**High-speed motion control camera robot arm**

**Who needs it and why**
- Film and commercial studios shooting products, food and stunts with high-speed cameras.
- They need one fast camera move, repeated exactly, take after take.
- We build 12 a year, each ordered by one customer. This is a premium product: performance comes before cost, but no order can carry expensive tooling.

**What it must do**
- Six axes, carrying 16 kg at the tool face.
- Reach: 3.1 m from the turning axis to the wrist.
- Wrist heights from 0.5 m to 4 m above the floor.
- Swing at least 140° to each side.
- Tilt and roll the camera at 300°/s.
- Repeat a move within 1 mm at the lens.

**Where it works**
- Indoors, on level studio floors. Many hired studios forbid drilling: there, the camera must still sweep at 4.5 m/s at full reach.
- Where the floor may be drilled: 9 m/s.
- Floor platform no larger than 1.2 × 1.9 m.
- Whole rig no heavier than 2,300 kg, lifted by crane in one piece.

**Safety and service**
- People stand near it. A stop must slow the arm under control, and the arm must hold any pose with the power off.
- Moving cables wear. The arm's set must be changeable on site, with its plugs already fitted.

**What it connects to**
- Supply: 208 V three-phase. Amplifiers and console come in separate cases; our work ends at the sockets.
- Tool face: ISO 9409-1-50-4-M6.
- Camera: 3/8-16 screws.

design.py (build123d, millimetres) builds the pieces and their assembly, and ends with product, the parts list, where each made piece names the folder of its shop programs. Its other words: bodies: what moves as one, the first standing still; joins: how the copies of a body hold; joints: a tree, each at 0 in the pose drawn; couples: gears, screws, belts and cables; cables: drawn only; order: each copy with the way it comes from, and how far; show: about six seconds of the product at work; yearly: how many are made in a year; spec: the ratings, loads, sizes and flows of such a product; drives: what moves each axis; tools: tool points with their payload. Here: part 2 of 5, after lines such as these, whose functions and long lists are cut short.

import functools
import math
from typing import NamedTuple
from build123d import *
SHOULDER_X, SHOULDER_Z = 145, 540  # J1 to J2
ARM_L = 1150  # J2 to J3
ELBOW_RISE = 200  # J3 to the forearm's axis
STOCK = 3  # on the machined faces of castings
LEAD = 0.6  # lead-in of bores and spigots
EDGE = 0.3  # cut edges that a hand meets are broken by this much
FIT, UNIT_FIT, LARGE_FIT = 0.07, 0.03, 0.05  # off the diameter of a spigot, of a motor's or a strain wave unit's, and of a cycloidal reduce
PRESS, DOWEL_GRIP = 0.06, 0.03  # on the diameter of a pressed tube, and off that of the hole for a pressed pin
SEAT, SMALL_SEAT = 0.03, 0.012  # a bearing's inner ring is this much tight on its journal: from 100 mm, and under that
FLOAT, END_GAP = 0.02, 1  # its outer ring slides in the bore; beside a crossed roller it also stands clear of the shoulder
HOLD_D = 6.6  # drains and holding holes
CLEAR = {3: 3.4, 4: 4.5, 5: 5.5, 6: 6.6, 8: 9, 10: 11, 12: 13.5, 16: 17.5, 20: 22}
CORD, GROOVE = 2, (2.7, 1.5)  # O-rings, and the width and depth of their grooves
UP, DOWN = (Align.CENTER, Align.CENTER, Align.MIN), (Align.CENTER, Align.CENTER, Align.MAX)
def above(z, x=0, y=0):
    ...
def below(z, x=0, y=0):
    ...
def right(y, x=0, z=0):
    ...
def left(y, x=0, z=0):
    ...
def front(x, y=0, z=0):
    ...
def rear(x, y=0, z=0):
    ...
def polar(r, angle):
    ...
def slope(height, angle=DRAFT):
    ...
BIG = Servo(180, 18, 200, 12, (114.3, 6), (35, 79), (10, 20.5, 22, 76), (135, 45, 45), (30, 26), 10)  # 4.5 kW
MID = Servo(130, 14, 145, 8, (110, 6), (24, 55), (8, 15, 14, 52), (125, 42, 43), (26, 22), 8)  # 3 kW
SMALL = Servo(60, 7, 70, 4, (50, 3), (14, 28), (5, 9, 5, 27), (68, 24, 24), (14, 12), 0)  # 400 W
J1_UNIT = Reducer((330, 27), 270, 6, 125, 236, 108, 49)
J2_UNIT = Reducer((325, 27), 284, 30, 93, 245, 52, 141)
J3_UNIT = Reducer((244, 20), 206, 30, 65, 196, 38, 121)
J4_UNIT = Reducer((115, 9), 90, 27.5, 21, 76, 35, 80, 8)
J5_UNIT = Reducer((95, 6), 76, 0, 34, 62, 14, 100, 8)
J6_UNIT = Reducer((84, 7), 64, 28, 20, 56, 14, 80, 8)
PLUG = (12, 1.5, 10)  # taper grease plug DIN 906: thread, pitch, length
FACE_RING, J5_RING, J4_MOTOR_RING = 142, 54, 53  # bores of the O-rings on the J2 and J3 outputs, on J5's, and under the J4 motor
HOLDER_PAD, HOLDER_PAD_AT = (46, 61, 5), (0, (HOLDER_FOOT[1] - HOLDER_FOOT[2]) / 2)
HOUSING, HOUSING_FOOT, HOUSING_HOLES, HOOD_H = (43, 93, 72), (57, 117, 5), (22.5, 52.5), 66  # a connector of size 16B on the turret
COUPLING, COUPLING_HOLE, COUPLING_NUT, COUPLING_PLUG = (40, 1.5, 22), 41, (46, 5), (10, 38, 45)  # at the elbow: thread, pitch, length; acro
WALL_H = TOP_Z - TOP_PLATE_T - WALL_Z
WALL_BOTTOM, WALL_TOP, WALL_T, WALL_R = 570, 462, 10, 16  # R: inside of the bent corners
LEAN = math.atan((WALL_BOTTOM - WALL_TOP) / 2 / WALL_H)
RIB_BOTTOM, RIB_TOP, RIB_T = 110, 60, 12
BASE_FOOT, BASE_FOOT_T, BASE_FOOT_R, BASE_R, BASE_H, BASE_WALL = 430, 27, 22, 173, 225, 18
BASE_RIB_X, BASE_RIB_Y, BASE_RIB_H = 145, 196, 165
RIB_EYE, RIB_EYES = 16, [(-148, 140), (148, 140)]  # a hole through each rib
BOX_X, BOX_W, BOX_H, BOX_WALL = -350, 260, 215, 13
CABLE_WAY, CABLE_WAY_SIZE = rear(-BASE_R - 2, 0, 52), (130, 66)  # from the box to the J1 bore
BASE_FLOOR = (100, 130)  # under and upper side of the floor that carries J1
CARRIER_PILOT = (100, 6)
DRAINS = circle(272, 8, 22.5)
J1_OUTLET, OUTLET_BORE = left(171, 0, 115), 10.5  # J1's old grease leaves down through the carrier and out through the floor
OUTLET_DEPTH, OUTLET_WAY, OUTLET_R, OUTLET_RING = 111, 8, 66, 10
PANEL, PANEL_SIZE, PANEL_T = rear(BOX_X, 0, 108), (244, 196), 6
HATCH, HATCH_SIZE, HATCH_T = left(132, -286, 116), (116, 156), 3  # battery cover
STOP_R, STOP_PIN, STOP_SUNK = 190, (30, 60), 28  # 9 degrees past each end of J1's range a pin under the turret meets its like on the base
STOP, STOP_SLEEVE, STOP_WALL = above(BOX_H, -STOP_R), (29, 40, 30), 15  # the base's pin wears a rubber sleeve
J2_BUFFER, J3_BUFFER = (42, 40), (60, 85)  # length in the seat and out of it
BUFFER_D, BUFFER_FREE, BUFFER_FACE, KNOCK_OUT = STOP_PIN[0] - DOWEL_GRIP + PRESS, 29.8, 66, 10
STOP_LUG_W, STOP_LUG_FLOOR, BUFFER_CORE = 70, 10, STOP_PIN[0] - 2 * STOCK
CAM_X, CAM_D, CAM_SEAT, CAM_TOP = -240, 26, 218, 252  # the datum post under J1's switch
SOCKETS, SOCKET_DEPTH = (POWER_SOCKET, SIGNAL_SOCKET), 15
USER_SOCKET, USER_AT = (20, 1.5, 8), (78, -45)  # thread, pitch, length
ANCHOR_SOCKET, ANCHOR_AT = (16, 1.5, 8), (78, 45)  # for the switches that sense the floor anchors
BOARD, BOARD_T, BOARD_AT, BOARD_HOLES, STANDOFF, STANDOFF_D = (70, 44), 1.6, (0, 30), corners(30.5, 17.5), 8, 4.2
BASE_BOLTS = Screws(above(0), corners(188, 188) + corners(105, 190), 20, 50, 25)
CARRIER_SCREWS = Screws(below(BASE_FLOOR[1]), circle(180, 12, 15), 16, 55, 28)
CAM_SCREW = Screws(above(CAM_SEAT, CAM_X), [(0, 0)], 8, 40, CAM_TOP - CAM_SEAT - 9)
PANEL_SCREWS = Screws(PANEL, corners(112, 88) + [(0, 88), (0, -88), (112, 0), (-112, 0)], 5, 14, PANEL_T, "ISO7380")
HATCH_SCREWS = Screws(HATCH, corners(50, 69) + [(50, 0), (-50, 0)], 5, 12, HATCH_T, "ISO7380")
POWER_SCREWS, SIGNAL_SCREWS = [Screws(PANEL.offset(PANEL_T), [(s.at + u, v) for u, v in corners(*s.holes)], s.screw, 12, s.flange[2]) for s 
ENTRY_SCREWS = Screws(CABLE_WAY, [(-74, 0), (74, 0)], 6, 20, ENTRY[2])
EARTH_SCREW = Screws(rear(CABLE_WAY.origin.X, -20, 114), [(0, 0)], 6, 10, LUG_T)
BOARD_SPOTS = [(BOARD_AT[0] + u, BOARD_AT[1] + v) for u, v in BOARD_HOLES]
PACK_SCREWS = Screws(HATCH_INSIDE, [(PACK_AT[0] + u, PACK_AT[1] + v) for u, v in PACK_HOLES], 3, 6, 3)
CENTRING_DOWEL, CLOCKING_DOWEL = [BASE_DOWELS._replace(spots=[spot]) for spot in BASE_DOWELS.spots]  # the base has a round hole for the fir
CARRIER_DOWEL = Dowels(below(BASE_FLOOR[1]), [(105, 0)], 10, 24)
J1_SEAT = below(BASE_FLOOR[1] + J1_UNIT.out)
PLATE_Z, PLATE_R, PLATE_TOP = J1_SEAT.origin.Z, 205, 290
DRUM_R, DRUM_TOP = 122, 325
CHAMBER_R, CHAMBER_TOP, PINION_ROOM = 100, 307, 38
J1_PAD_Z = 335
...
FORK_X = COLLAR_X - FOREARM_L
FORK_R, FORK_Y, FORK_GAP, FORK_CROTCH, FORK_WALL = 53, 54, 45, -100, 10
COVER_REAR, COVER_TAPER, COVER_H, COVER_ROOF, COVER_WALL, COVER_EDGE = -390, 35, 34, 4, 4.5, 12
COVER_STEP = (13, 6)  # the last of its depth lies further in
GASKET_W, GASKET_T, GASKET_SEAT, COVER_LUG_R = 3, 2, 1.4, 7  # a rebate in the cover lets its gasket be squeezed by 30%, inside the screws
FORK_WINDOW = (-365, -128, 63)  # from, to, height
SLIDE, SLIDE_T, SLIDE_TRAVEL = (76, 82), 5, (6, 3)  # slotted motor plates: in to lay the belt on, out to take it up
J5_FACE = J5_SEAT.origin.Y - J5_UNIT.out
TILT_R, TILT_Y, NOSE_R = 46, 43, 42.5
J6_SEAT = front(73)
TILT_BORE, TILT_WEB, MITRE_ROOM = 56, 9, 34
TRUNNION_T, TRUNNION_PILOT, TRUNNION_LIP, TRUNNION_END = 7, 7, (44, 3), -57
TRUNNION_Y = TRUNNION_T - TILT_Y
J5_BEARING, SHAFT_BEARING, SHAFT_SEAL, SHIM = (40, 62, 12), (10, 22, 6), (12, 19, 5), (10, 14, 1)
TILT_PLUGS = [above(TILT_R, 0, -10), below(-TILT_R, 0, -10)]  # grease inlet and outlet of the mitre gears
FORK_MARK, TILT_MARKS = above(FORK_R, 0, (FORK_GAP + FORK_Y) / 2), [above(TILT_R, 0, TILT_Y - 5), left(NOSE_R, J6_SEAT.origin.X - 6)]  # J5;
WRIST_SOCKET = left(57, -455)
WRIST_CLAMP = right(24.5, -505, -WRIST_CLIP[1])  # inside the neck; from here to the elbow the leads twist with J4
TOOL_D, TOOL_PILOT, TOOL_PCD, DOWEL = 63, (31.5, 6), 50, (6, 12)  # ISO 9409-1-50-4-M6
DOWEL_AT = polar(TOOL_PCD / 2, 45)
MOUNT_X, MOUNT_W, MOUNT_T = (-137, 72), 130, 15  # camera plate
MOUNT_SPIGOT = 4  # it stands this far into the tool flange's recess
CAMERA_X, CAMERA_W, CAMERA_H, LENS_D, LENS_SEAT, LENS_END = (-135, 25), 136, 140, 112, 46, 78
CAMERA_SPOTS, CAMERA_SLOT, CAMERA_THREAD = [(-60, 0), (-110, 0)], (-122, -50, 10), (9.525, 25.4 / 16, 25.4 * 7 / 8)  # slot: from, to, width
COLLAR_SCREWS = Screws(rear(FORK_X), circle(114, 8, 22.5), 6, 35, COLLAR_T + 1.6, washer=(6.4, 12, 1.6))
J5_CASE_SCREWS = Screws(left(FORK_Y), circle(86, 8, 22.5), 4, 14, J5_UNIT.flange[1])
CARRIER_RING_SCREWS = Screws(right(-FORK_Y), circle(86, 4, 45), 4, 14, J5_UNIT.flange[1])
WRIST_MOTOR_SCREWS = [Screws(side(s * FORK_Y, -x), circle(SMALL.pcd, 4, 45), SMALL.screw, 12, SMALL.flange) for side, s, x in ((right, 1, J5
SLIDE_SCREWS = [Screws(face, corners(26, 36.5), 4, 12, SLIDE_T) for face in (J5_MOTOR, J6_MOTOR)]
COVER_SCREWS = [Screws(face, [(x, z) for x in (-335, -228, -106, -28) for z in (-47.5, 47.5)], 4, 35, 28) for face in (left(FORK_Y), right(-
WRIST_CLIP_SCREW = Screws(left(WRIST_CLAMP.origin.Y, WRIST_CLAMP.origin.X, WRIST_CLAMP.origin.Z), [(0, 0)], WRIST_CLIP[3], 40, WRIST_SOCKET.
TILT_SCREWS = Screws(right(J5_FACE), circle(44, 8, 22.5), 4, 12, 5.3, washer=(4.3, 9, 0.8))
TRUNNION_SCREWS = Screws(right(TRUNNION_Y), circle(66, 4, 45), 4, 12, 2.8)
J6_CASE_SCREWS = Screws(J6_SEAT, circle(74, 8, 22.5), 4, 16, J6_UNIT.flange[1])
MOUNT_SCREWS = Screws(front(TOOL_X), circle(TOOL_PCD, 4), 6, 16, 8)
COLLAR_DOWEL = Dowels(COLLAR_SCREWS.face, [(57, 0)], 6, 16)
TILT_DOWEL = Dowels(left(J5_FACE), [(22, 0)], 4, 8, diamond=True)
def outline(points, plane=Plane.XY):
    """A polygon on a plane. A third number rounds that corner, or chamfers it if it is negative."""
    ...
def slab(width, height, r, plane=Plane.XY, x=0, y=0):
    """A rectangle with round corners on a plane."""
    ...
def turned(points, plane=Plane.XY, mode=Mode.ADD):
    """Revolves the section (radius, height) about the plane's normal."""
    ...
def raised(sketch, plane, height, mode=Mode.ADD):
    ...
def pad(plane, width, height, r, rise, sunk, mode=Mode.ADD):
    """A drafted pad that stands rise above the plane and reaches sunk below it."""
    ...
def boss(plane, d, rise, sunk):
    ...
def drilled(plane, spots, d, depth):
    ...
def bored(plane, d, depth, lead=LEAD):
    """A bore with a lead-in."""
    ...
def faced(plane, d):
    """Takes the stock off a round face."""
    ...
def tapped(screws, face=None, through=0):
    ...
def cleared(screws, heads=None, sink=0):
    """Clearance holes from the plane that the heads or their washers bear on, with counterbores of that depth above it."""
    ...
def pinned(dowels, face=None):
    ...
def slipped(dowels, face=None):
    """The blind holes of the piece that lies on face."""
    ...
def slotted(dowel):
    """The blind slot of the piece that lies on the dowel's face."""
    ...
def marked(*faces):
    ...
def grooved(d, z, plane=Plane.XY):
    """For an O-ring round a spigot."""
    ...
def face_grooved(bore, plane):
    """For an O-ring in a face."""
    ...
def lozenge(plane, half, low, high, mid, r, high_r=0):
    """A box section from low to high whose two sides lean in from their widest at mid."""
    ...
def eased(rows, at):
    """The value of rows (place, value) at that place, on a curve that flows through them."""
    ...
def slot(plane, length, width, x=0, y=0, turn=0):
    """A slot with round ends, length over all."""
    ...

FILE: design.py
def wall_corner():
    """The two ends of the axis that the pedestal's front right corner is bent about."""
    outer = WALL_R + WALL_T
    heights = (-WALL_R * math.sin(LEAN), WALL_H - outer * math.sin(LEAN) * math.sqrt(2))
    return [Vector(r, -r, z) for z in heights for r in [WALL_BOTTOM / 2 - z * math.tan(LEAN) - outer / math.cos(LEAN)]]


def make_pedestal_half():
    """The front wall and half of each side wall, bent from one plate; the halves meet in the middle of the sides."""
    low, high = wall_corner()
    ahead, abeam = Vector(0, -math.cos(LEAN), math.sin(LEAN)), Vector(math.cos(LEAN), 0, math.sin(LEAN))
    with BuildPart() as half:
        for normal, flat in ((ahead, lambda p: Vector(0, p.Y, p.Z)), (abeam, lambda p: Vector(p.X, 0, p.Z))):
            a, b = low + normal * WALL_R, high + normal * WALL_R
            extrude(Face(Wire.make_polygon([a, b, flat(b), flat(a)])), WALL_T, dir=normal)
        edge = Face(Wire.make_polygon([p + ahead * r for p, r in ((low, WALL_R), (high, WALL_R), (high, WALL_R + WALL_T), (low, WALL_R + WALL_T))]))
        revolve(edge, Axis(low, high - low), ahead.get_angle(abeam))
        mirror(about=Plane.YZ)
    return half.part


def rib_outline():
    inside = [WALL_BOTTOM / 2 - z * math.tan(LEAN) - WALL_T / math.cos(LEAN) for z in (0, WALL_H)]
    return outline([(inside[0], 0, -12), (inside[1], WALL_H, -12), (inside[1] - RIB_TOP, WALL_H), (inside[0] - RIB_BOTTOM, 0)])


def make_pedestal_rib():
    with BuildPart() as rib:
        raised(rib_outline(), Plane.XY, RIB_T)
    return rib.part


# ================================================================ castings: the skin and the room as cast, then what is machined
@functools.cache
def base_skin():
    top, end = BASE_H + STOCK, BOX_X - STOCK
    with BuildPart() as skin:
        loft([slab(BASE_FOOT - 2 * less, BASE_FOOT - 2 * less, BASE_FOOT_R - less, above(z)) for z, less in ((-STOCK, 0), (BASE_FOOT_T, 1))])
        turned([(0, 10), (BASE_R + 12, 10), (BASE_R + 12, BASE_FOOT_T - 1), (BASE_R, BASE_FOOT_T + 2, 8), (BASE_R - slope(top - BASE_FOOT_T), top), (0, top)])
        for x in (-BASE_RIB_X, BASE_RIB_X):
            loft([slab(t, 2 * y, 5, above(z), x) for t, y, z in ((20, BASE_RIB_Y, 20), (14, BASE_RIB_Y - 5, BASE_RIB_H - 25), (12, BASE_RIB_Y - 30, BASE_RIB_H))], ruled=True)
        loft([outline([(end, -y, 6), (-100, -y), (-100, y), (end, y, 6)], above(z)) for y, z in ((BOX_W / 2 + 2, -STOCK), (BOX_W / 2 - 3, BOX_H))])
        pad(HATCH, *HATCH_SIZE, 8, STOCK, 10)
        boss(CAM_SCREW.face, CAM_D + 4, STOCK, 5)
    return skin.part


@functools.cache
def base_room():
    low, high = BASE_FLOOR
    r, seat, hole = BASE_R - BASE_WALL, J1_UNIT.out_d / 2 + 2, CARRIER_PILOT[0] / 2 - STOCK
    with BuildPart() as room:
        turned([(0, -10), (r, -10), (r - 2, low, 10), (hole, low), (hole, high + STOCK), (seat, high + STOCK), (seat + 3, high - 3), (r - 6, high - 3, 5), (r - 5, BASE_H + 10), (0, BASE_H + 10)])
        inside = rear(CABLE_WAY.origin.X, 0, PANEL.origin.Z)
        raised(slab(BOX_W - 2 * BOX_WALL - 4, BOX_H - 2 * BOX_WALL, 12, inside), inside, -BOX_X - BASE_R - 16)
        raised(slab(PANEL_SIZE[0] - 40, PANEL_SIZE[1] - 36, 12, PANEL.offset(-20)), PANEL, 30)
        raised(slab(HATCH_SIZE[0] - 30, HATCH_SIZE[1] - 38, 10, HATCH.offset(-25)), HATCH, 35)
        raised(slab(*CABLE_WAY_SIZE, 15, CABLE_WAY.offset(-55)), inside, 70)
        turned([(0, 0), (STOP_PIN[0] / 2 + STOP_WALL + 1, 0), (STOP_PIN[0] / 2 + STOP_WALL, -STOP_SUNK - 6, 4), (0, -STOP_SUNK - 6)], STOP, Mode.SUBTRACT)  # leaves the stop pin's boss
    return room.part


def make_base():
    seat = above(BASE_FLOOR[1])
    with BuildPart() as base:
        add(base_skin())
        add(base_room(), mode=Mode.SUBTRACT)
        faced(below(0), 1000)
        faced(above(BASE_H), 2 * BASE_R)
        faced(CAM_SCREW.face, CAM_D + 10)
        faced(seat, J1_UNIT.out_d + 20)
        faced(PANEL, 400)
        raised(slab(HATCH_SIZE[0] + 6, HATCH_SIZE[1] + 6, 1, HATCH), HATCH, 10, Mode.SUBTRACT)
        bored(seat, CARRIER_PILOT[0], 40)
        cleared(BASE_BOLTS, sink=6)
        cleared(CARRIER_SCREWS, sink=6)
        drilled(seat, DRAINS, HOLD_D, 40)
        for screws in (PANEL_SCREWS, HATCH_SCREWS, ENTRY_SCREWS, EARTH_SCREW):
            tapped(screws)
        bored(STOP, STOP_PIN[0] - DOWEL_GRIP, STOP_SUNK)
        tapped(CAM_SCREW, through=2 * BOX_WALL)
        drilled(J1_OUTLET, [(0, 0)], PLUG[0], PLUG[2] + 4)
        drilled(J1_OUTLET, [(0, 0)], OUTLET_BORE, OUTLET_DEPTH)
        drilled(seat, [(0, OUTLET_R)], OUTLET_WAY, seat.origin.Z - J1_OUTLET.origin.Z)
        drilled(seat, [(0, OUTLET_R)], OUTLET_RING + 2 * CORD, GROOVE[1])
        for x in (-BASE_RIB_X, BASE_RIB_X):
            drilled(front(x + 10), RIB_EYES, RIB_EYE, 20)
        slipped(CENTRING_DOWEL)
        slotted(CLOCKING_DOWEL)
        slotted(CARRIER_DOWEL)
        marked(BASE_MARK)
    return base.part


def sector(inner, outer, angles, plane=Plane.XY, r=0):
    a, b = angles
    with BuildSketch(mode=Mode.PRIVATE) as shape:
        with BuildLine():
            arcs = [CenterArc((0, 0), radius, a, b - a) for radius in (inner, outer)]
            Line(arcs[0] @ 0, arcs[1] @ 0)
            Line(arcs[0] @ 1, arcs[1] @ 1)
        make_face()
        if r:
            fillet(shape.vertices(), r)
    return plane * shape.sketch


def stop_lug(face, buffer, angle, reach):
    """Carries a buffer; it reaches back to its casting along that angle."""
    t = buffer[0] + STOP_LUG_FLOOR
    raised(slot(face.offset(-t), reach + STOP_LUG_W, STOP_LUG_W, *polar(reach / 2, angle), angle), face, t - 3)
    boss(face, BUFFER_FACE - 6, STOCK, 5)
    turned([(0, STOCK), (BUFFER_CORE / 2, STOCK), (BUFFER_CORE / 2 - slope(buffer[0]), STOCK - buffer[0], 3), (0, STOCK - buffer[0])], face, Mode.SUBTRACT)


def buffer_seat(face, buffer, stock):
    drilled(face.offset(stock), [(0, 0)], BUFFER_FACE, stock)
    bored(face, STOP_PIN[0] - DOWEL_GRIP, buffer[0])
    drilled(face, [(0, 0)], KNOCK_OUT, buffer[0] + STOP_LUG_FLOOR + 2)


@functools.cache
def turret_skin():
    under, seat = PLATE_Z + 3, J1_UNIT.flange[0] / 2 + 3
    depth = J2_SEAT.origin.Y - J2_MOTOR.origin.Y
    with BuildPart() as cheek:
        raised(sector(*CHEEK_R, CHEEK_ANGLES, right(CHEEK_Y[1], SHOULDER_X, SHOULDER_Z), 6), right(0), CHEEK_Y[1] + 50)
        low = SHOULDER_Z + polar(CHEEK_R[1], CHEEK_ANGLES[0])[1]
        raised(outline([(CHEEK_Y[0] - 4, low - 5), (CHEEK_Y[1] + 5, low - 5), (CHEEK_Y[1] + 5, low + 100), (CHEEK_Y[0] - 4, low + 22)], front(0)), front(0), 400, Mode.SUBTRACT)
    with BuildPart() as skin:
        turned([(0, PLATE_Z - STOCK), (seat, PLATE_Z - STOCK), (seat + 3, under), (PLATE_R, under), (PLATE_R - 1, PLATE_TOP, 5), (DRUM_R + 2, PLATE_TOP, 6), (DRUM_R, DRUM_TOP, 8), (0, DRUM_TOP)])
        loft([slab(LUG[1] - LUG[0] - less, LUG[2] - less, 16, above(z), sum(LUG[:2]) / 2) for z, less in ((under + 1, 0), (under + 20, 1.5))])
        boss(below(PLATE_Z, STOP_R), STOP_PIN[0] + 16, STOCK, 6)
        boss(above(PLATE_TOP + 1, STOP_R), STOP_PIN[0] + 20, 0, 16)
        pad(J1_MOTOR_SCREWS.face, MID.frame + 4, MID.frame + 4, 14, STOCK, J1_PAD_Z - PLATE_TOP + 10)
        raised(sector(TRAY_R[1] - 20, TRAY_R[1], TRAY_ANGLES, above(PLATE_TOP - 5), 6), Plane.XY, TRAY_TOP - PLATE_TOP + 5)  # wall of the harness tray
        for face in (SWITCH, ZERO_MARK):
            raised(slab(30, 2 * (TRAY_TOP - face.origin.Z), 5, face), face, -28)
        loft([slab(x1 - x0, y - NECK_RIGHT, 16, above(z), (x0 + x1) / 2, (y + NECK_RIGHT) / 2) for z, x0, x1, y in NECK])
        turned([(0, STOCK), (HOUSING_R - 1, STOCK), (HOUSING_R, depth + 22, 14), (HOUSING_R - 16, depth + 6, 10), (0, depth + 6)], J2_SEAT)
        add(cheek.part)
        pad(J2_MOTOR_SCREWS.face, BIG.frame + 4, BIG.frame + 4, 20, STOCK, 10)
        for x in EYES:
            boss(above(EYE_Z, SHOULDER_X + x, EYE_Y), 40, 0, 45)
        pad(TURRET_SOCKET, HOUSING_FOOT[0] + 10, HOUSING_FOOT[1] + 4, 8, 0, 36)
        boss(NECK_CLAMP, 22, 0, 18)
        boss(LUG_POST, *LUG_POST_SIZE, 4)
        for face, angle in zip(J2_STOPS, J2_STOP_ANGLES):
            stop_lug(face, J2_BUFFER, angle + 180, J2_STOP_R - HOUSING_R + 10)
    return skin.part


@functools.cache
def turret_room():
    motor, depth = J1_MOTOR_SCREWS.face, J2_SEAT.origin.Y - J2_MOTOR.origin.Y
    spigot, step = J1_UNIT.body / 2 - STOCK, PLATE_Z + J1_UNIT.back + 4
    with BuildPart() as room:
        turned([(0, PLATE_Z - 10), (spigot, PLATE_Z - 10), (spigot, step), (CHAMBER_R, step), (CHAMBER_R, CHAMBER_TOP, 4), (J1_TUBE[0] / 2 + 2, CHAMBER_TOP), (J1_TUBE[0] / 2 + 2, DRUM_TOP + 8), (0, DRUM_TOP + 8)])
        pilot, floor = MID.pilot[0] / 2 - STOCK, CHAMBER_TOP + 4 - J1_PAD_Z
        turned([(0, step - 2 - J1_PAD_Z), (PINION_ROOM, step - 2 - J1_PAD_Z), (PINION_ROOM, floor), (pilot, floor), (pilot, 10), (0, 10)], motor)
        bore, pilot, floor = J2_UNIT.body / 2 - STOCK, BIG.pilot[0] / 2 - STOCK, -J2_UNIT.back - 8
        turned([(0, 10), (bore, 10), (bore, floor, 4), (pilot, floor), (pilot, depth - 10), (0, depth - 10)], J2_SEAT)
        side = left(-12)  # the neck is open toward the left, between two ribs
        pocket = [(NECK[1][1] + NECK_WALL, DRUM_TOP + 12, 8), (NECK[1][2] - NECK_WALL, DRUM_TOP + 12, 8), (NECK[3][2] - NECK_WALL - 6, 412, 8), (NECK[3][1] + NECK_WALL + 6, 412, 8)]
        raised(outline([(x, -z, r) for x, z, r in pocket], side), side, 115)
        across = NECK[2][3] - NECK_RIGHT - 2 * NECK_WALL - 4
        raised(slab(2 * NECK_WALL + 4, across, 10, WELL), WELL, 80)
        raised(slab(CHAMBER_R, across, 30, above(step - 1, 68, WELL.origin.Y)), WELL, CHAMBER_TOP - step + 1)
    return room.part


def make_turret():
    j1_pad, j2_pad = J1_MOTOR_SCREWS.face, J2_MOTOR_SCREWS.face
    with BuildPart() as turret:
        add(turret_skin())
        add(turret_room(), mode=Mode.SUBTRACT)
        faced(J1_SEAT, J1_UNIT.flange[0] + 16)
        bored(J1_SEAT, J1_UNIT.body, J1_UNIT.back + 2)
        bored(below(CHAMBER_TOP), J1_SEAL[1], J1_SEAL[2] + 0.5)
        tapped(J1_CASE_SCREWS)
        faced(below(PLATE_Z, STOP_R), STOP_PIN[0] + 20)
        bored(below(PLATE_Z, STOP_R), STOP_PIN[0] - DOWEL_GRIP, STOP_SUNK)
        raised(slab(MID.frame + 6, MID.frame + 6, 1, j1_pad), j1_pad, 2 * STOCK, Mode.SUBTRACT)
        bored(j1_pad, MID.pilot[0], MID.pilot[1] + 2)
        tapped(J1_MOTOR_SCREWS)
        faced(J2_SEAT, 2 * HOUSING_R + 2)
        bored(J2_SEAT, J2_UNIT.body, J2_UNIT.back + 2)
        tapped(J2_CASE_SCREWS)
        raised(slab(BIG.frame + 6, BIG.frame + 6, 1, j2_pad), j2_pad, 2 * STOCK, Mode.SUBTRACT)
        bored(j2_pad, BIG.pilot[0], J2_MOTOR.origin.Y - J2_SEAT.origin.Y)
        for screws in (J2_MOTOR_SCREWS, TRAY_SCREWS, SWITCH_SCREWS, ZERO_SCREWS, CLAMP_SCREW, TURRET_SOCKET_SCREWS):
            tapped(screws)
        drilled(above(EYE_Z, SHOULDER_X, EYE_Y), [(x, 0) for x in EYES], EYE[0], EYE[1] + 3)
        faced(left(TURRET_GATE, 0, PLATE_Z), 200)
        drilled(above(TRAY_TOP), TURRET_HOLDS, HOLD_D, TRAY_TOP - PLATE_Z)
        drilled(SWITCH, [(0, 0)], SWITCH_LEAD, 38)
        drilled(WELL_DRAIN, [(0, 0)], HOLD_D, 40)
        for face in TURRET_PLUGS:
            drilled(face, [(0, 0)], PLUG[0], 28)
        for face in J2_STOPS:
            buffer_seat(face, J2_BUFFER, face.origin.Y - J2_SEAT.origin.Y)
        marked(TURRET_MARK)
    return turret.part


def arm_rows(start, end):
    """The box of the lower arm cranks outward to clear the elbow housing: z, outer side, inner side."""
    return [(z, eased(ARM_OUTER, z), eased(ARM_INNER, z)) for z in (start + (end - start) * k / 16 for k in range(17))]


def arm_neck(half_widths, outer, inner):
    """A neck between the box and a hub, through (z, half width)."""
    return [lozenge(above(z), half, outer, inner, ARM_MID, 6) for z, half in half_widths]

@functools.cache
def arm_skin():
    hub, elbow = right(0), right(0, 0, ARM_L)
    outer, top_outer = ARM_OUTER[0][1] - 2, ARM_OUTER[-1][1] - 2
    with BuildPart() as shoulder_neck:
        loft(arm_neck([(30, SKIRT_R - 6), (60, SKIRT_R - 12), (ARM_FROM - 18, ARM_W / 2 + 4), (ARM_FROM + 6, ARM_W / 2 + 3)], outer, SKIRT_EDGE - 2), ruled=True)
        raised(outline([(-160, 10), (outer, 118), (outer - 10, 118), (outer - 10, 10)], front(-200)), front(0), 400, Mode.SUBTRACT)  # it falls away to the hub's rim
        loft(arm_neck([(ARM_FROM - 16, ARM_W / 2 + 2), (ARM_FROM + 4, ARM_W / 2 + 2)], outer + 2, ARM_INNER[0][1] + 2))
    with BuildPart() as skin:
        loft([lozenge(above(z), ARM_W / 2, low, high, ARM_MID, *ARM_CORNERS) for z, low, high in arm_rows(ARM_FROM - 5, ARM_TO + 5)])
        add(shoulder_neck.part)
        turned([(0, -SKIRT_EDGE), (SKIRT_R - 1.5, -SKIRT_EDGE, 3), (SKIRT_R, -ARM_MID - 12), (SKIRT_R - 4, -ARM_MID - 4), (HUB_R + 2, -ARM_MID + 1, 5), (HUB_R, -HUB_FACE, 4), (0, -HUB_FACE)], hub)
        loft(arm_neck([(ARM_TO - 4, ARM_W / 2 + 3), (ARM_TO + 16, ARM_W / 2 + 3), (ELBOW_NECK_TOP, ARM_W / 2 - 2)], top_outer, ARM_INNER[-1][1] + 1), ruled=True)
        loft([lozenge(above(z), half, ELBOW_FACE + 1, J3_FACE + ARM_PILOT - 1, ARM_MID, 3) for z, half in ((ARM_TO + 10, ARM_W / 2 + 1), (ARM_L - 12, ELBOW_R - 2))])
        inner = -J3_FACE - ARM_PILOT - STOCK
        turned([(0, inner), (ELBOW_R - 0.5, inner), (ELBOW_R, -ARM_MID), (ELBOW_R - 0.5, -ELBOW_FACE, 4), (0, -ELBOW_FACE)], elbow)
        leg, lip_edge = ELBOW_BLEND + 5, front(4 - ARM_W / 2, ELBOW_FACE, ELBOW_NECK_TOP)
        raised(outline([(2, -2), (2, leg), (0, leg), (0, 0, ELBOW_BLEND), (-leg, 0), (-leg, -2)], lip_edge), lip_edge, ARM_W - 8)  # the blend from the lips into the hub
        rows = [(PANEL_FROM, ARM_OUTER[0][1]), *ARM_OUTER[1:-1], (ARM_TO + 8, ARM_OUTER[-1][1])]
        loft([outline([(-PANEL_W / 2 - 2, y + 9), (-PANEL_W / 2, y - PANEL_RISE), (PANEL_W / 2, y - PANEL_RISE), (PANEL_W / 2 + 2, y + 9)], above(z)) for z, y in rows], ruled=True)
        gusset = [(-PANEL_W / 2 + 4, GUSSET_FROM, 5), (PANEL_W / 2 - 6, GUSSET_FROM, 5), (PANEL_W / 2 - 6, ARM_TO - 4, 5), (PANEL_W / 2 - 30, ARM_TO - 4, 5)]
        extrude(outline(gusset, right(ARM_OUTER[-1][1] - 2)), 2 * PANEL_RISE - 2, dir=(0, -1, 0), taper=10)
        for face in WINDOWS:
            pad(face, *WINDOW_COVER, 14, STOCK, 12)
        pad(ARM_PAD, *ARM_PAD_SIZE, 8, 0, 12)
        pad(J2_DOG, *J2_DOG_SIZE, 5, 0, J2_DOG.origin.Y - SKIRT_EDGE + 4)
        for face in J3_NOTCHES:
            pad(face, *J3_NOTCH_SIZE, 0, J3_NOTCH_DEPTH + 5, Mode.SUBTRACT)
        for face in ARM_HOLDERS:
            top = face.shift_origin(face.from_local_coords(HOLDER_PAD_AT))
            foot = left(ARM_INNER[0][1] - 24, top.origin.X, top.origin.Z)
            loft([slab(HOLDER_PAD[0] * face.x_dir.X + 6, HOLDER_PAD[1] + 6, HOLDER_PAD[2] + 2, foot), slab(*HOLDER_PAD, top)])
        pad(ARM_REST, *ARM_REST_SIZE, 0, ARM_REST.origin.Y - ARM_INNER[0][1] + 4)
        loft([sector(HORN_R - HORN_T - more, HORN_R + more, HORN_ANGLES, HORN.offset(depth), 4 + more) for depth, more in ((HORN_H, slope(HORN_H)), (0, 0))])
        for side in (-1, 1):  # pockets in the front and back of both necks
            for y0, y1, z0, z1, depth in ((outer + 16, SKIRT_EDGE - 16, 140, ARM_FROM - 16, 52), (top_outer + 16, ELBOW_FACE - 4, ARM_TO + 16, ELBOW_NECK_TOP - ELBOW_LIP, 68)):
                start = front(side * depth)
                raised(slab(y1 - y0, z1 - z0, 10, start, (y0 + y1) / 2, (z0 + z1) / 2), start, side * 100, Mode.SUBTRACT)
        turned([(0, -HUB_FLOOR), (HUB_RECESS, -HUB_FLOOR, 3), (HUB_RECESS + 2, -HUB_FACE + 1), (HUB_RECESS + 16, -outer + 2), (0, -outer + 2)], hub, Mode.SUBTRACT)
        turned([(0, -ELBOW_FACE), (ELBOW_RECESS, -ELBOW_FACE, 3), (ELBOW_RECESS + 3, -top_outer + 2), (0, -top_outer + 2)], elbow, Mode.SUBTRACT)
        seat = -J2_FACE - STOCK
        turned([(0, 90), (SKIRT_BORE + 2, 90), (SKIRT_BORE, seat - ARM_PILOT, 3), (J2_UNIT.out_d / 2 - STOCK, seat - ARM_PILOT), (J2_UNIT.out_d / 2 - STOCK - 1, seat), (69, seat), (66, seat + 6), (0, seat + 6)], hub, Mode.SUBTRACT)
        turned([(0, 140), (70, 140), (66, -J3_FACE + 3), (65, -ELBOW_FACE - ELBOW_WEB, 4), (0, -ELBOW_FACE - ELBOW_WEB)], elbow, Mode.SUBTRACT)
    return skin.part


@functools.cache
def arm_room():
    with BuildPart() as room:
        loft([slab(ARM_W - 2 * ARM_WALL - 2, high - low - 2 * ARM_WALL, 14, above(z), 0, (low + high) / 2) for z, low, high in arm_rows(ARM_FROM + 8, ARM_TO - 8)])
        for start, end, width, low, high in ((ARM_FROM + 12, SKIRT_BORE + 14, 80, ARM_OUTER[0][1], SKIRT_EDGE), (ARM_TO - 12, ARM_L - ELBOW_R - 6, 112, ARM_OUTER[-1][1], ARM_INNER[-1][1])):
            raised(slab(width, high - low - 2 * ARM_WALL - 2, 12, above(start), 0, (low + high) / 2), Plane.XY, end - start)  # on into both necks
        rows = [(PANEL_FROM + ARM_WALL, ARM_OUTER[0][1]), *ARM_OUTER[1:-1], (GUSSET_FROM - ARM_WALL, ARM_OUTER[-1][1])]
        loft([outline([(side * (PANEL_HOLLOW / 2 + more), y + ARM_WALL - PANEL_RISE + more) for side, more in ((-1, ARM_WALL), (-1, 0), (1, 0), (1, ARM_WALL))], above(z)) for z, y in rows], ruled=True)
        for face in WINDOWS:
            raised(slab(*WINDOW, 25, face.offset(-30)), face, 40)
        width, height, r = J3_NOTCH_SIZE
        for face in J3_NOTCHES:
            pad(face, width + 2 * ARM_WALL, height + 2 * ARM_WALL, r + ARM_WALL, ARM_WALL, J3_NOTCH_DEPTH, Mode.SUBTRACT)
    return room.part


def make_lower_arm():
    hub, elbow = left(J2_FACE + ARM_PILOT), left(J3_FACE + ARM_PILOT, 0, ARM_L)
    with BuildPart() as arm:
        add(arm_skin())
        add(arm_room(), mode=Mode.SUBTRACT)
        faced(hub, 2 * SKIRT_BORE - 12)
        bored(hub, J2_UNIT.out_d, ARM_PILOT)
        faced(elbow, 2 * ELBOW_R + 4)
        bored(elbow, J3_UNIT.out_d, ARM_PILOT)
        cleared(SHOULDER_SCREWS, sink=SHOULDER_SCREWS.seat.origin.Y - HUB_FLOOR)
        cleared(ELBOW_SCREWS, sink=ELBOW_SCREWS.seat.origin.Y - ELBOW_FACE)
        slotted(SHOULDER_DOWEL)
        slotted(ELBOW_DOWEL)
        marked(*ARM_MARKS)
        for screws in WINDOW_SCREWS:
            raised(slab(WINDOW_COVER[0] + 4, WINDOW_COVER[1] + 4, 16, screws.face), screws.face, 2 * STOCK, Mode.SUBTRACT)
            tapped(screws, through=2 * ARM_WALL)
        for screws in (ARM_CLIP_SCREW, ARM_EARTH_SCREW, *ARM_HOLDER_SCREWS):
            tapped(screws)
        faced(below(ARM_GATE, 0, ARM_MID), 200)
        for face in ARM_PLUGS:
            drilled(face, [(0, 0)], PLUG[0], ELBOW_WEB + 2)
    return arm.part


def side_outline(plane=Plane.XY, less=0):
    x, z = SIDE_SIZE[0] / 2 - less, SIDE_SIZE[1] / 2 - less
    return outline([(-x, -z, 8), (x, -z, 8), (x, z, 8), (-28 + less / 2, z, 8), (-x, -less / 2, 8)], plane)


@functools.cache
def elbow_skin():
    start, end = BARREL_REAR - STOCK, BARREL_FRONT + STOCK
    depth = J3_SEAT.origin.Y - J3_MOTOR.origin.Y
    with BuildPart() as skin:
        turned([(0, -8), (BARREL_R - 14, -8), (BARREL_R, 8, 10), (BARREL_R, 205, 30), (BARREL_NOSE_R, 230, 30), (BARREL_NOSE_R, end), (0, end)], front(0))
        raised(slab(REAR_W, REAR_H, REAR_R, front(start, 0, REAR_MID)), front(0), 21)
        for x in PADS:
            pad(above(PAD_Z, x), 84, 44, 14, 0, 16)
        turned([(0, STOCK), (RING_R - 1, STOCK), (RING_R, depth + 20, 10), (RING_R - 14, depth + 5, 8), (0, depth + 5)], J3_SEAT)
        pad(J3_MOTOR_SCREWS.face, MID.frame + 4, MID.frame + 4, 14, STOCK, 10)
        for face in DRUM_TABS:
            pad(face.shift_origin(face.from_local_coords((-12, 0))), 46, 22, 8, 0, 12)
        web = right(J3_MOTOR.origin.Y - 7)  # ties the J3 ring to the barrel and the box
        raised(outline([(-12, -110), (-12, -40, 10), (60, -10), (200, -10), (J3_STOP.origin.X, J3_STOP.origin.Z - 20), (108, -236)], web), web, -depth - 11)
        x0, x1, z0 = SIDE.origin.X - SIDE_SIZE[0] / 2 - 2, SIDE.origin.X + SIDE_SIZE[0] / 2 + 2, SIDE.origin.Z - SIDE_SIZE[1] / 2 - 2
        box = right(42)
        raised(outline([(x0, z0, 10), (x1, z0, 10), (x1, 4, 10), (x0, 4, 10)], box), box, 42 - SIDE.origin.Y - 3)
        raised(side_outline(SIDE.offset(-10)), SIDE, 10 + STOCK)
        stop_lug(J3_STOP, J3_BUFFER, 90, z0 - J3_STOP.origin.Z + 4)
        pad(ELBOW_HOLDER.shift_origin(ELBOW_HOLDER.from_local_coords(HOLDER_PAD_AT)), *HOLDER_PAD, 0, 36)
    return skin.part


@functools.cache
def elbow_room():
    unit, seat, mouth = J4_UNIT.body / 2 - STOCK, J4_BULKHEAD - STOCK, BARREL_REAR + PLATE_SPIGOT[1]
    bearing, seal, step = J4_BEARING[1] / 2 - STOCK, J4_SEAL[1] / 2 - STOCK, J4_BEARING_X + J4_BEARING[2] + 2
    depth = J3_SEAT.origin.Y - J3_MOTOR.origin.Y
    with BuildPart() as room:
        turned([(0, mouth), (64, mouth), (64, -2), (82, 10, 8), (82, seat + 6, 6), (59, seat + 6), (57, seat), (unit, seat), (unit, seat + 25), (BARREL_R - 12, seat + 25, 8), (BARREL_R - 12, 195, 20),
                (BARREL_NOSE_R - 11, 230, 20), (BARREL_NOSE_R - 11, J4_BEARING_X - 16, 4), (bearing - 3, J4_BEARING_X - 10), (bearing - 3, J4_BEARING_X + STOCK), (bearing, J4_BEARING_X + STOCK),
                (bearing, step + STOCK), (seal, step + STOCK), (seal, BARREL_FRONT + 10), (0, BARREL_FRONT + 10)], front(0))
        turned([(0, mouth), (28, mouth), (28, 12), (0, 12)], front(0, 0, J4_CENTRES))  # for the J4 pinion
        turned([(0, -30), (PLATE_SPIGOT[0] / 2 - STOCK, -30), (PLATE_SPIGOT[0] / 2 - STOCK, mouth + 1), (0, mouth + 1)], front(0, 0, REAR_MID))
        bore, pilot, floor = J3_UNIT.body / 2 - STOCK, MID.pilot[0] / 2 - STOCK, -J3_UNIT.back - 4
        turned([(0, 10), (bore, 10), (bore, floor), (pilot, floor), (pilot, depth - 10), (0, depth - 10)], J3_SEAT)
        raised(side_outline(SIDE.offset(-20), 20), SIDE, 30)
        box = SIDE.offset(-14)
        raised(slab(SIDE_SIZE[0] - 34, SIDE_SIZE[1] - 24, 10, box, -4), box, -110)
    return room.part


def make_elbow_housing():
    nose, j3_pad = front(BARREL_FRONT), J3_MOTOR_SCREWS.face
    step = J4_BEARING_X + J4_BEARING[2] + 2
    with BuildPart() as housing:
        add(elbow_skin())
        add(elbow_room(), mode=Mode.SUBTRACT)
        raised(slab(REAR_W + 2, REAR_H + 2, 1, MOTOR_PLATE_SCREWS.face), rear(0), 2 * STOCK, Mode.SUBTRACT)
        bored(MOTOR_PLATE_SCREWS.face, PLATE_SPIGOT[0], PLATE_SPIGOT[1] + 1)
        faced(J4_CASE_SCREWS.face, J4_UNIT.flange[0] + 3)
        bored(J4_CASE_SCREWS.face, J4_UNIT.body, 25)
        tapped(J4_CASE_SCREWS)
        tapped(MOTOR_PLATE_SCREWS)
        faced(nose, 2 * BARREL_R)
        bored(nose, J4_SEAL[1], BARREL_FRONT - step)
        bored(front(step), J4_BEARING[1] + FLOAT, step - J4_BEARING_X + END_GAP)
        faced(J3_SEAT, 2 * RING_R + 2)
        raised(slab(SIDE_SIZE[0] + 5, SIDE_SIZE[1] + 5, 10.5, SIDE), SIDE, 2 * STOCK, Mode.SUBTRACT)
        bored(J3_SEAT, J3_UNIT.body, J3_UNIT.back + 2)
        tapped(J3_CASE_SCREWS)
        tapped(SIDE_SCREWS)
        drilled(J3_SEAT, RING_HOLDS, HOLD_D, J3_MOTOR.origin.Y - J3_SEAT.origin.Y)
        raised(slab(MID.frame + 6, MID.frame + 6, 1, j3_pad), j3_pad, 2 * STOCK, Mode.SUBTRACT)
        bored(j3_pad, MID.pilot[0], J3_MOTOR.origin.Y - J3_SEAT.origin.Y)
        for screws in (J3_MOTOR_SCREWS, ELBOW_HOLDER_SCREWS, *RING_CLIP_SCREWS):
            tapped(screws)
        for face in ELBOW_PLUGS:
            drilled(face, [(0, 0)], PLUG[0], 24)
        buffer_seat(J3_STOP, J3_BUFFER, 2 * STOCK)
        marked(ELBOW_MARK)
        drilled(above(PAD_Z), [(x + u, 0) for x in PADS for u in (-25, 25)], 6, 10)
    return housing.part


@functools.cache
def forearm_skin():
    root, back, (flare, blend) = ROOT_X + ROOT_T, COLLAR_X - COLLAR_T, COLLAR_FLARE
    r, start, end = TUBE_SPIGOT[0] / 2 + STOCK, ROOT_X - TUBE_SPIGOT[1], COLLAR_X + TUBE_SPIGOT[1]
    with BuildPart() as skin:
        turned([(0, start), (r, start), (r, ROOT_X - STOCK), (BARREL_NOSE_R, ROOT_X - STOCK), (BARREL_NOSE_R, root, 3), (TUBE_R, root, 3), (TUBE_R, back - flare, blend), (COLLAR_R - 1, back),
                (COLLAR_R + STOCK, back + 2), (COLLAR_R + STOCK, COLLAR_X + STOCK), (r, COLLAR_X + STOCK), (r, end), (0, end)], front(0))
        for angle in range(0, 360, 90):
            sections = [outline([(-GUSSET_T / 2, TUBE_R - 5), (GUSSET_T / 2, TUBE_R - 5), (GUSSET_T / 2 - slope(r - TUBE_R + 5, 3), r, 3), (slope(r - TUBE_R + 5, 3) - GUSSET_T / 2, r, 3)], front(x)).rotate(Axis.X, angle)
                        for x, r in ((root - 4, BARREL_NOSE_R - 1), (root + 16, BARREL_NOSE_R - 2), (GUSSET_END + 3, TUBE_R - 1))]
            loft(sections, ruled=True)
        for x in TUBE_PADS:
            pad(above(TUBE_R + TUBE_PAD_RISE, x), *TUBE_PAD, 0, 9)
    return skin.part


@functools.cache
def forearm_room():
    with BuildPart() as room:
        turned([(0, ROOT_X - 10), (TUBE_R - TUBE_WALL, ROOT_X - 10), (TUBE_R - TUBE_WALL, COLLAR_X + 10), (0, COLLAR_X + 10)], front(0))
        for x in TUBE_PADS:
            pad(below(TUBE_R - TUBE_WALL - TUBE_PAD_RISE, x), *TUBE_PAD, 0, TUBE_WALL, Mode.SUBTRACT)
    return room.part


def screw_seats():
    """The outlines, on their floors, of the pockets that seat the upper two screws of the root and of the collar."""
    found = []
    for screws, (length, width, r), x in ((ROOT_SCREWS, ROOT_SEAT, ROOT_SCREWS.seat.origin.X + ROOT_SEAT[0] / 2), (COLLAR_SCREWS, COLLAR_SEAT, COLLAR_X - COLLAR_T - COLLAR_SEAT[0] / 2)):
        y, z = screws.spots[1]
        found.append([slab(length, width, r, above(z - screws.washer[1] / 2 - 0.3), x, side * y) for side in (-1, 1)])
    return found


def make_forearm_tube():
    back, r, height = COLLAR_X - COLLAR_T, (TUBE_SPIGOT[0] - FIT) / 2, TUBE_SPIGOT[1]
    with BuildPart() as tube:
        add(forearm_skin())
        add(forearm_room(), mode=Mode.SUBTRACT)
        for face in (rear(ROOT_X), front(COLLAR_X)):
            turned([(r, 0), (BARREL_R, 0), (BARREL_R, height), (r - LEAD, height), (r, height - LEAD)], face, Mode.SUBTRACT)
        turned([(COLLAR_R, back), (BARREL_R, back), (BARREL_R, COLLAR_X), (COLLAR_R - EDGE, COLLAR_X), (COLLAR_R, COLLAR_X - EDGE)], front(0), Mode.SUBTRACT)
        turned([(BARREL_NOSE_R - LEAD, 0), (BARREL_NOSE_R + LEAD, 0), (BARREL_NOSE_R + LEAD, 2 * LEAD)], front(ROOT_X), Mode.SUBTRACT)
        for angle in range(0, 360, 90):
            for seat in (seat for pair in screw_seats() for seat in pair):
                extrude(seat.rotate(Axis.X, angle), BARREL_R, dir=(0, *polar(1, angle + 90)), mode=Mode.SUBTRACT)
        cleared(ROOT_SCREWS)
        cleared(COLLAR_SCREWS, rear(back))
        slipped(ROOT_DOWEL)
        slipped(COLLAR_DOWEL, rear(COLLAR_X))
        drilled(above(TUBE_R + TUBE_PAD_RISE), TUBE_PAD_HOLES, *TUBE_PAD_THREAD)
        marked(TUBE_MARK)
    return tube.part


def cover_outline(plane=Plane.XY, less=0):
    """The side of the wrist: round about J5, tapered toward the collar."""
    r, tail = FORK_R - less, COVER_REAR + less
    with BuildSketch(mode=Mode.PRIVATE) as shape:
        add(outline([(0, r), (COVER_REAR + COVER_TAPER + less / 3, r, 22 - less), (tail, r - COVER_TAPER + 10, 22 - less), (tail, COVER_TAPER - 10 - r, 22 - less), (COVER_REAR + COVER_TAPER + less / 3, -r, 22 - less), (0, -r)]))
        Circle(r)
    return plane * shape.sketch


def fork_neck(wall, start):
    rows = [(start, 52, 52, 44), (-490, 51, 52, 34), (-440, 50, 52, 22), (-390, 50, 52, 15), (-340, 50, 52, 14)]  # x, half width, half height, corner
    return [lozenge(front(x), y - wall, wall - z, z - wall, 0, max(r - wall, 6)) for x, y, z, r in rows]


@functools.cache
def fork_skin():
    side = right(FORK_Y + STOCK)
    with BuildPart() as skin:
        raised(cover_outline(side), side, 2 * (FORK_Y + STOCK))
        loft(fork_neck(0, FORK_X + COLLAR_T - 4))
        turned([(0, FORK_X - STOCK), (COLLAR_R, FORK_X - STOCK), (COLLAR_R, FORK_X + COLLAR_T, 4), (0, FORK_X + COLLAR_T + 2)], front(0))
        ribs = front(FORK_X + COLLAR_T - 6)
        raised(outline([(-55, -8, 4), (0, -40), (55, -8, 4), (56, 0), (55, 8, 4), (0, 40), (-55, 8, 4), (-56, 0)], ribs), ribs, COVER_REAR - 4 - ribs.origin.X)
        boss(WRIST_SOCKET, 34, 0, 14)
        boss(WRIST_CLIP_SCREW.heads, 16, 0, 14)
        raised(outline([(FORK_CROTCH, -FORK_GAP, 10), (100, -FORK_GAP), (100, FORK_GAP), (FORK_CROTCH, FORK_GAP, 10)], above(-60)), Plane.XY, 120, Mode.SUBTRACT)
    return skin.part


@functools.cache
def fork_room():
    start, end, height = FORK_WINDOW
    with BuildPart() as room:
        loft(fork_neck(FORK_WALL, FORK_X - 14))
        box = front(start - 15)
        raised(slab(2 * (FORK_Y - FORK_WALL), 2 * (FORK_R - FORK_WALL), 6, box), box, FORK_CROTCH - FORK_WALL - start + 15)
        raised(slab(end - start, height, 5, right(70), (start + end) / 2), right(0), 140)
        turned([(0, 0), (7, 0), (9, -22), (0, -22)], WRIST_CLAMP, Mode.SUBTRACT)  # leaves the clip's boss
    return room.part


def make_wrist_fork():
    collar = rear(FORK_X)
    with BuildPart() as fork:
        add(fork_skin())
        add(fork_room(), mode=Mode.SUBTRACT)
        faced(collar, 2 * COLLAR_R + 10)
        bored(collar, TUBE_SPIGOT[0], TUBE_SPIGOT[1] + SPIGOT_GAP)
        pinned(COLLAR_DOWEL)
        tapped(COLLAR_SCREWS)
        for face in (left(FORK_Y), right(-FORK_Y)):
            raised(cover_outline(face, -2), face, 2 * STOCK, Mode.SUBTRACT)
            bored(face, J5_UNIT.body, FORK_Y - FORK_GAP)
        for screws in (J5_CASE_SCREWS, CARRIER_RING_SCREWS, *SLIDE_SCREWS, *COVER_SCREWS):
            tapped(screws, through=FORK_WALL)
        drilled(WRIST_SOCKET, [(0, 0)], USER_SOCKET[0], 25)
        cleared(WRIST_CLIP_SCREW)
        marked(FORK_MARK)
    return fork.part


@functools.cache
def tilt_skin():
    side, end = TILT_Y + STOCK, J6_SEAT.origin.X + STOCK
    with BuildPart() as skin:
        turned([(0, -side), (TILT_R, -side), (TILT_R, side), (0, side)], right(0))
        turned([(0, 0), (NOSE_R, 0), (NOSE_R, end), (0, end)], front(0))
    return skin.part


@functools.cache
def tilt_room():
    seat, floor, web = J6_SEAT.origin.X, J6_SEAT.origin.X - J6_UNIT.back - 1 + STOCK, J5_FACE - TILT_WEB - STOCK
    with BuildPart() as room:
        turned([(0, J5_FACE + 2 + STOCK), (J5_UNIT.body / 2 - STOCK, J5_FACE + 2 + STOCK, 3), (J5_UNIT.body / 2 - STOCK, TILT_Y + 10), (0, TILT_Y + 10)], left(0))
        turned([(0, web), (TILT_BORE / 2 - STOCK, web, 3), (TILT_BORE / 2 - STOCK, -TILT_Y - 10), (0, -TILT_Y - 10)], left(0))
        turned([(0, floor), (J6_UNIT.body / 2 - STOCK, floor, 3), (J6_UNIT.body / 2 - STOCK, seat + 10), (0, seat + 10)], front(0))
    return room.part


def make_tilt_housing():
    web = J5_FACE - TILT_WEB
    with BuildPart() as housing:
        add(tilt_skin())
        add(tilt_room(), mode=Mode.SUBTRACT)
        for face in (left(TILT_Y), right(-TILT_Y), J6_SEAT):
            faced(face, 2 * TILT_R + 2)
        bored(left(TILT_Y), J5_UNIT.body + 2, TILT_Y - J5_FACE - 2)
        bored(left(J5_FACE + 2), J5_UNIT.out_d, 2)
        bored(right(-TILT_Y), J5_UNIT.body, TRUNNION_T)
        bored(right(TRUNNION_Y), TILT_BORE, web - TRUNNION_Y)
        cleared(TILT_SCREWS, sink=TILT_SCREWS.seat.origin.Y - web)
        tapped(TRUNNION_SCREWS)
        bored(J6_SEAT, J6_UNIT.body, J6_UNIT.back + 1)
        drilled(J6_SEAT, [(0, 0)], MITRE_ROOM, J6_SEAT.origin.X - 15)
        tapped(J6_CASE_SCREWS)
        pinned(TILT_DOWEL)
        for face in TILT_PLUGS:
            drilled(face, [(0, 0)], PLUG[0], TILT_R - TILT_BORE / 2 + 2)
        marked(*TILT_MARKS)
    return housing.part


# ================================================================ covers and plates
def make_connector_panel():
    top = above(PANEL_T)
    with BuildPart() as panel:
        raised(slab(*PANEL_SIZE, 8), Plane.XY, PANEL_T)
        for socket, screws in zip(SOCKETS, (POWER_SCREWS, SIGNAL_SCREWS)):
            raised(slab(*socket.opening, 3, Plane.XY, socket.at), Plane.XY, PANEL_T, Mode.SUBTRACT)
            tapped(screws, top, PANEL_T)
        cleared(PANEL_SCREWS, top)
        drilled(top, [USER_AT], USER_SOCKET[0], PANEL_T)
        drilled(top, [ANCHOR_AT], ANCHOR_SOCKET[0], PANEL_T)
    return panel.part


def make_battery_cover():
    inside = above(HATCH_T)
    with BuildPart() as cover:
        raised(slab(*HATCH_SIZE, 8), Plane.XY, HATCH_T)
        cleared(HATCH_SCREWS, inside)
        tapped(PACK_SCREWS, inside, HATCH_T)
        drilled(inside, BOARD_SPOTS, STANDOFF_D, HATCH_T)
    return cover.part


def make_backup_board():
    with BuildPart() as board:
        Box(*BOARD, BOARD_T, align=UP)
        drilled(above(BOARD_T), BOARD_HOLES, 3.2, BOARD_T)
    return board.part


def tray_outline():
    return sector(TRAY_R[0], PLATE_R - 2, TRAY_ANGLES, r=6)


def make_tray_cover():
    with BuildPart() as cover:
        raised(tray_outline(), Plane.XY, TRAY_COVER_T)
        cleared(TRAY_SCREWS, above(TRAY_COVER_T))
    return cover.part


def make_zero_plate():
    width, height, t = ZERO_SIZE
    with BuildPart() as plate:
        raised(slab(width, height, 4), Plane.XY, t)
        raised(outline([(-2.5, -height / 2), (2.5, -height / 2), (0, 4 - height / 2)]), Plane.XY, t, Mode.SUBTRACT)  # the notch that J1's zero is sighted by
        cleared(ZERO_SCREWS, above(t))
    return plate.part


def make_window_cover():
    top = above(WINDOW_COVER_T)
    with BuildPart() as cover:
        raised(slab(*WINDOW_COVER, 14), Plane.XY, WINDOW_COVER_T)
        cleared(WINDOW_SCREWS[0], top)
    return cover.part

def make_harness_drum():
    (bore, track, rim), (inner, outer), (width, length, t) = DRUM, DRUM_Y, DRUM_TAB
    face = right(inner, 0, -ELBOW_RISE)
    with BuildPart() as drum:
        raised(sector(bore, rim, DRUM_ANGLES, face, 2), face, inner - outer)
        raised(sector(track, rim + 1, (DRUM_ANGLES[0] - 1, DRUM_ANGLES[1] + 1), face.offset(DRUM_WALL)), face, inner - outer - 2 * DRUM_WALL, Mode.SUBTRACT)
        for screws in RING_CLIP_SCREWS:
            root = screws.face.origin.Y - inner + 2
            raised(outline([(root, -width / 2), (root, width / 2), (root - length, width / 2, 6), (root - length, -width / 2, 6)], screws.face), screws.face, t)
            drilled(screws.face.offset(t), screws.spots, CLEAR[screws.d], t)
        marked(DRUM_MARK)
    return drum.part


def make_side_cover():
    with BuildPart() as cover:
        raised(side_outline(), Plane.XY, SIDE_T)
        cleared(SIDE_SCREWS, above(SIDE_T))
    return cover.part


def motor_plate_outline(plane=Plane.XY):
    less = REAR_WALL + REAR_PLAY
    return slab(REAR_W - 2 * less, REAR_H - 2 * less, REAR_R - REAR_WALL, plane)


def make_motor_plate():
    face, back, inside, (d, height) = MOTOR_PLATE_SCREWS.face, J4_MOTOR_SCREWS.face, front(BARREL_REAR, 0, REAR_MID), PLATE_SPIGOT
    with BuildPart() as plate:
        raised(motor_plate_outline(face), face, MOTOR_PLATE_T)
        turned([(0, 0), ((d - FIT) / 2, 0), ((d - FIT) / 2, height, -LEAD), (0, height)], inside)
        grooved(d, height / 2, inside)
        drilled(front(BARREL_REAR + height), [(0, 0)], PLATE_RECESS, height)  # for the J4 gear
        bored(back, SMALL.pilot[0], MOTOR_PLATE_T + height)
        face_grooved(J4_MOTOR_RING, back)
        bored(rear(back.origin.X), J4_TUBE_SEAT, MOTOR_PLATE_T)
        cleared(MOTOR_PLATE_SCREWS)
        for screws in (J4_MOTOR_SCREWS, J4_CLAMP_SCREWS, *REAR_SCREWS):
            tapped(screws)
    return plate.part


def make_rear_cover():
    start, end, drop = REAR_DROP
    with BuildPart() as cover:
        for less, mode in ((0, Mode.ADD), (REAR_WALL, Mode.SUBTRACT)):
            rows = [(BARREL_REAR, 0), (start - less / 2, 0), (end - less / 2, drop), (REAR_END + less, drop)]
            loft([slab(REAR_W - 2 * less, REAR_H + more - 2 * less, REAR_R - less, front(x, 0, REAR_MID - more / 2)) for x, more in rows], ruled=True, mode=mode)
            if not less:
                fillet(cover.faces().sort_by(Axis.X)[0].edges(), 4)
        for screws in REAR_SCREWS:
            cleared(screws)
        drilled(REAR_SOCKET.offset(REAR_WALL), [(0, 0)], COUPLING_HOLE, REAR_WALL)
        with Locations(LID.offset(-1)):
            with Locations(*LID_SCREWS.spots):
                Cylinder(INSERT[0] + 1, INSERT[1] + 3, align=DOWN)
        raised(slab(*LID_OPENING, 6, LID), LID, -REAR_WALL, Mode.SUBTRACT)
        drilled(LID, LID_SCREWS.spots, INSERT[0], INSERT[1] + 4)
    return cover.part


def make_rear_lid():
    with BuildPart() as lid:
        raised(slab(*LID_SIZE, 8), Plane.XY, REAR_WALL)
        cleared(LID_SCREWS, above(REAR_WALL))
    return lid.part


def wrist_pocket(plane=Plane.XY, more=0):
    """The room in a wrist cover, with a lug left standing at each screw."""
    spots = COVER_SCREWS[0].spots
    with BuildSketch(mode=Mode.PRIVATE) as shape:
        add(cover_outline(less=COVER_WALL))
        with Locations(*spots):
            Circle(COVER_LUG_R, mode=Mode.SUBTRACT)
        fillet([v for v in shape.vertices() if abs(abs(v.Y) - FORK_R + COVER_WALL) < 0.01 and any(abs(v.X - x) < COVER_LUG_R + 1 for x, _ in spots)], 5)
        if more:
            offset(amount=more)
    return plane * shape.sketch


def gasket_outline():
    return wrist_pocket(more=GASKET_W) - wrist_pocket()


def make_wrist_gasket():
    with BuildPart() as gasket:
        raised(gasket_outline(), Plane.XY, GASKET_T)
    return gasket.part


def make_wrist_cover():
    screws = COVER_SCREWS[0]
    with BuildPart() as cover:
        raised(cover_outline(), Plane.XY, COVER_H)
        fillet(cover.faces().sort_by(Axis.Z)[-1].edges(), COVER_EDGE)
        raised(wrist_pocket(), Plane.XY, COVER_H - COVER_ROOF - COVER_STEP[1], Mode.SUBTRACT)
        raised(wrist_pocket(more=GASKET_W), Plane.XY, GASKET_SEAT, Mode.SUBTRACT)
        raised(cover_outline(less=COVER_STEP[0]), Plane.XY, COVER_H - COVER_ROOF, Mode.SUBTRACT)
        cleared(screws, above(screws.grip), COVER_H - screws.grip)
    return cover.part


def make_motor_slide():
    top, screws = above(SLIDE_T), SLIDE_SCREWS[0]
    with BuildPart() as slide:
        raised(slab(*SLIDE, 4), Plane.XY, SLIDE_T)
        bored(below(0), SMALL.pilot[0], SLIDE_T)
        tapped(WRIST_MOTOR_SCREWS[0], top, SLIDE_T)
        for x, y in screws.spots:
            raised(slot(Plane.XY, CLEAR[screws.d] + sum(SLIDE_TRAVEL), CLEAR[screws.d], x + (SLIDE_TRAVEL[1] - SLIDE_TRAVEL[0]) / 2, y), Plane.XY, SLIDE_T, Mode.SUBTRACT)
    return slide.part


def mount_outline(plane=Plane.XY):
    """Full width over the camera, narrow over the lens."""
    back, nose = MOUNT_X
    side = [(back, -MOUNT_W / 2, 8), (CAMERA_X[1], -MOUNT_W / 2, 8), (nose, -TOOL_D / 2, 8)]
    return outline(side + [(x, -y, r) for x, y, r in reversed(side)], plane)


def make_camera_plate():
    spigot, height, (start, end, width) = TOOL_PILOT[0] / 2 - FIT / 2, MOUNT_SPIGOT, CAMERA_SLOT
    with BuildPart() as plate:
        raised(mount_outline(), Plane.XY, -MOUNT_T)
        turned([(0, 0), (spigot, 0), (spigot, height, -LEAD), (0, height)])
        cleared(MOUNT_SCREWS, below(-MOUNT_SCREWS.grip), MOUNT_T - MOUNT_SCREWS.grip)
        raised(slot(Plane.XY, end - start + width, width, (start + end) / 2), Plane.XY, -MOUNT_T, Mode.SUBTRACT)  # the camera slides along its lens to balance
        drilled(Plane.XY, [DOWEL_AT], DOWEL[0] - DOWEL_GRIP, MOUNT_T)
    return plate.part


J1_TUBE_SECTION = [(J1_TUBE[1] / 2, -J1_TUBE_FLANGE[1], -1.5), (J1_TUBE_FLANGE[0] / 2, -J1_TUBE_FLANGE[1]), (J1_TUBE_FLANGE[0] / 2, 0), (J1_TUBE[0] / 2 - FIT / 2, 0),
                   (J1_TUBE[0] / 2 - FIT / 2, J1_TUBE_TOP - J1_TUBE_Z, -1.5), (J1_TUBE[1] / 2, J1_TUBE_TOP - J1_TUBE_Z, -1.5)]
J4_TUBE_SECTION = [(J4_TUBE[1] / 2, -J4_TUBE_COLLAR[1], -1), (J4_TUBE_COLLAR[0] / 2, -J4_TUBE_COLLAR[1]), (J4_TUBE_COLLAR[0] / 2, 0), ((J4_TUBE_SEAT + PRESS) / 2, 0),
                   ((J4_TUBE_SEAT + PRESS) / 2, MOTOR_PLATE_T), (J4_TUBE[0] / 2, MOTOR_PLATE_T + 2), (J4_TUBE[0] / 2, J4_TUBE_L, -LEAD), (J4_TUBE[1] / 2, J4_TUBE_L, -1)]
J4_JOURNAL_R, J5_JOURNAL_R = (J4_BEARING[0] + SEAT) / 2, (J5_BEARING[0] + SMALL_SEAT) / 2
J5_SEAT_R, SHAFT_SEAT_R = (J5_BEARING[1] + FLOAT) / 2, (SHAFT_BEARING[1] + FLOAT) / 2
J4_JOURNAL_END, SPINDLE_START, SPINDLE_RECESS = J4_BEARING_X + J4_BEARING[2], J4_FACE - SPINDLE_PILOT[1], SPINDLE_END - TUBE_SPIGOT[1] - SPIGOT_GAP
J4_TUBE_SEAL_END = SPINDLE_START + J4_TUBE_SEAL[2] + LEAD
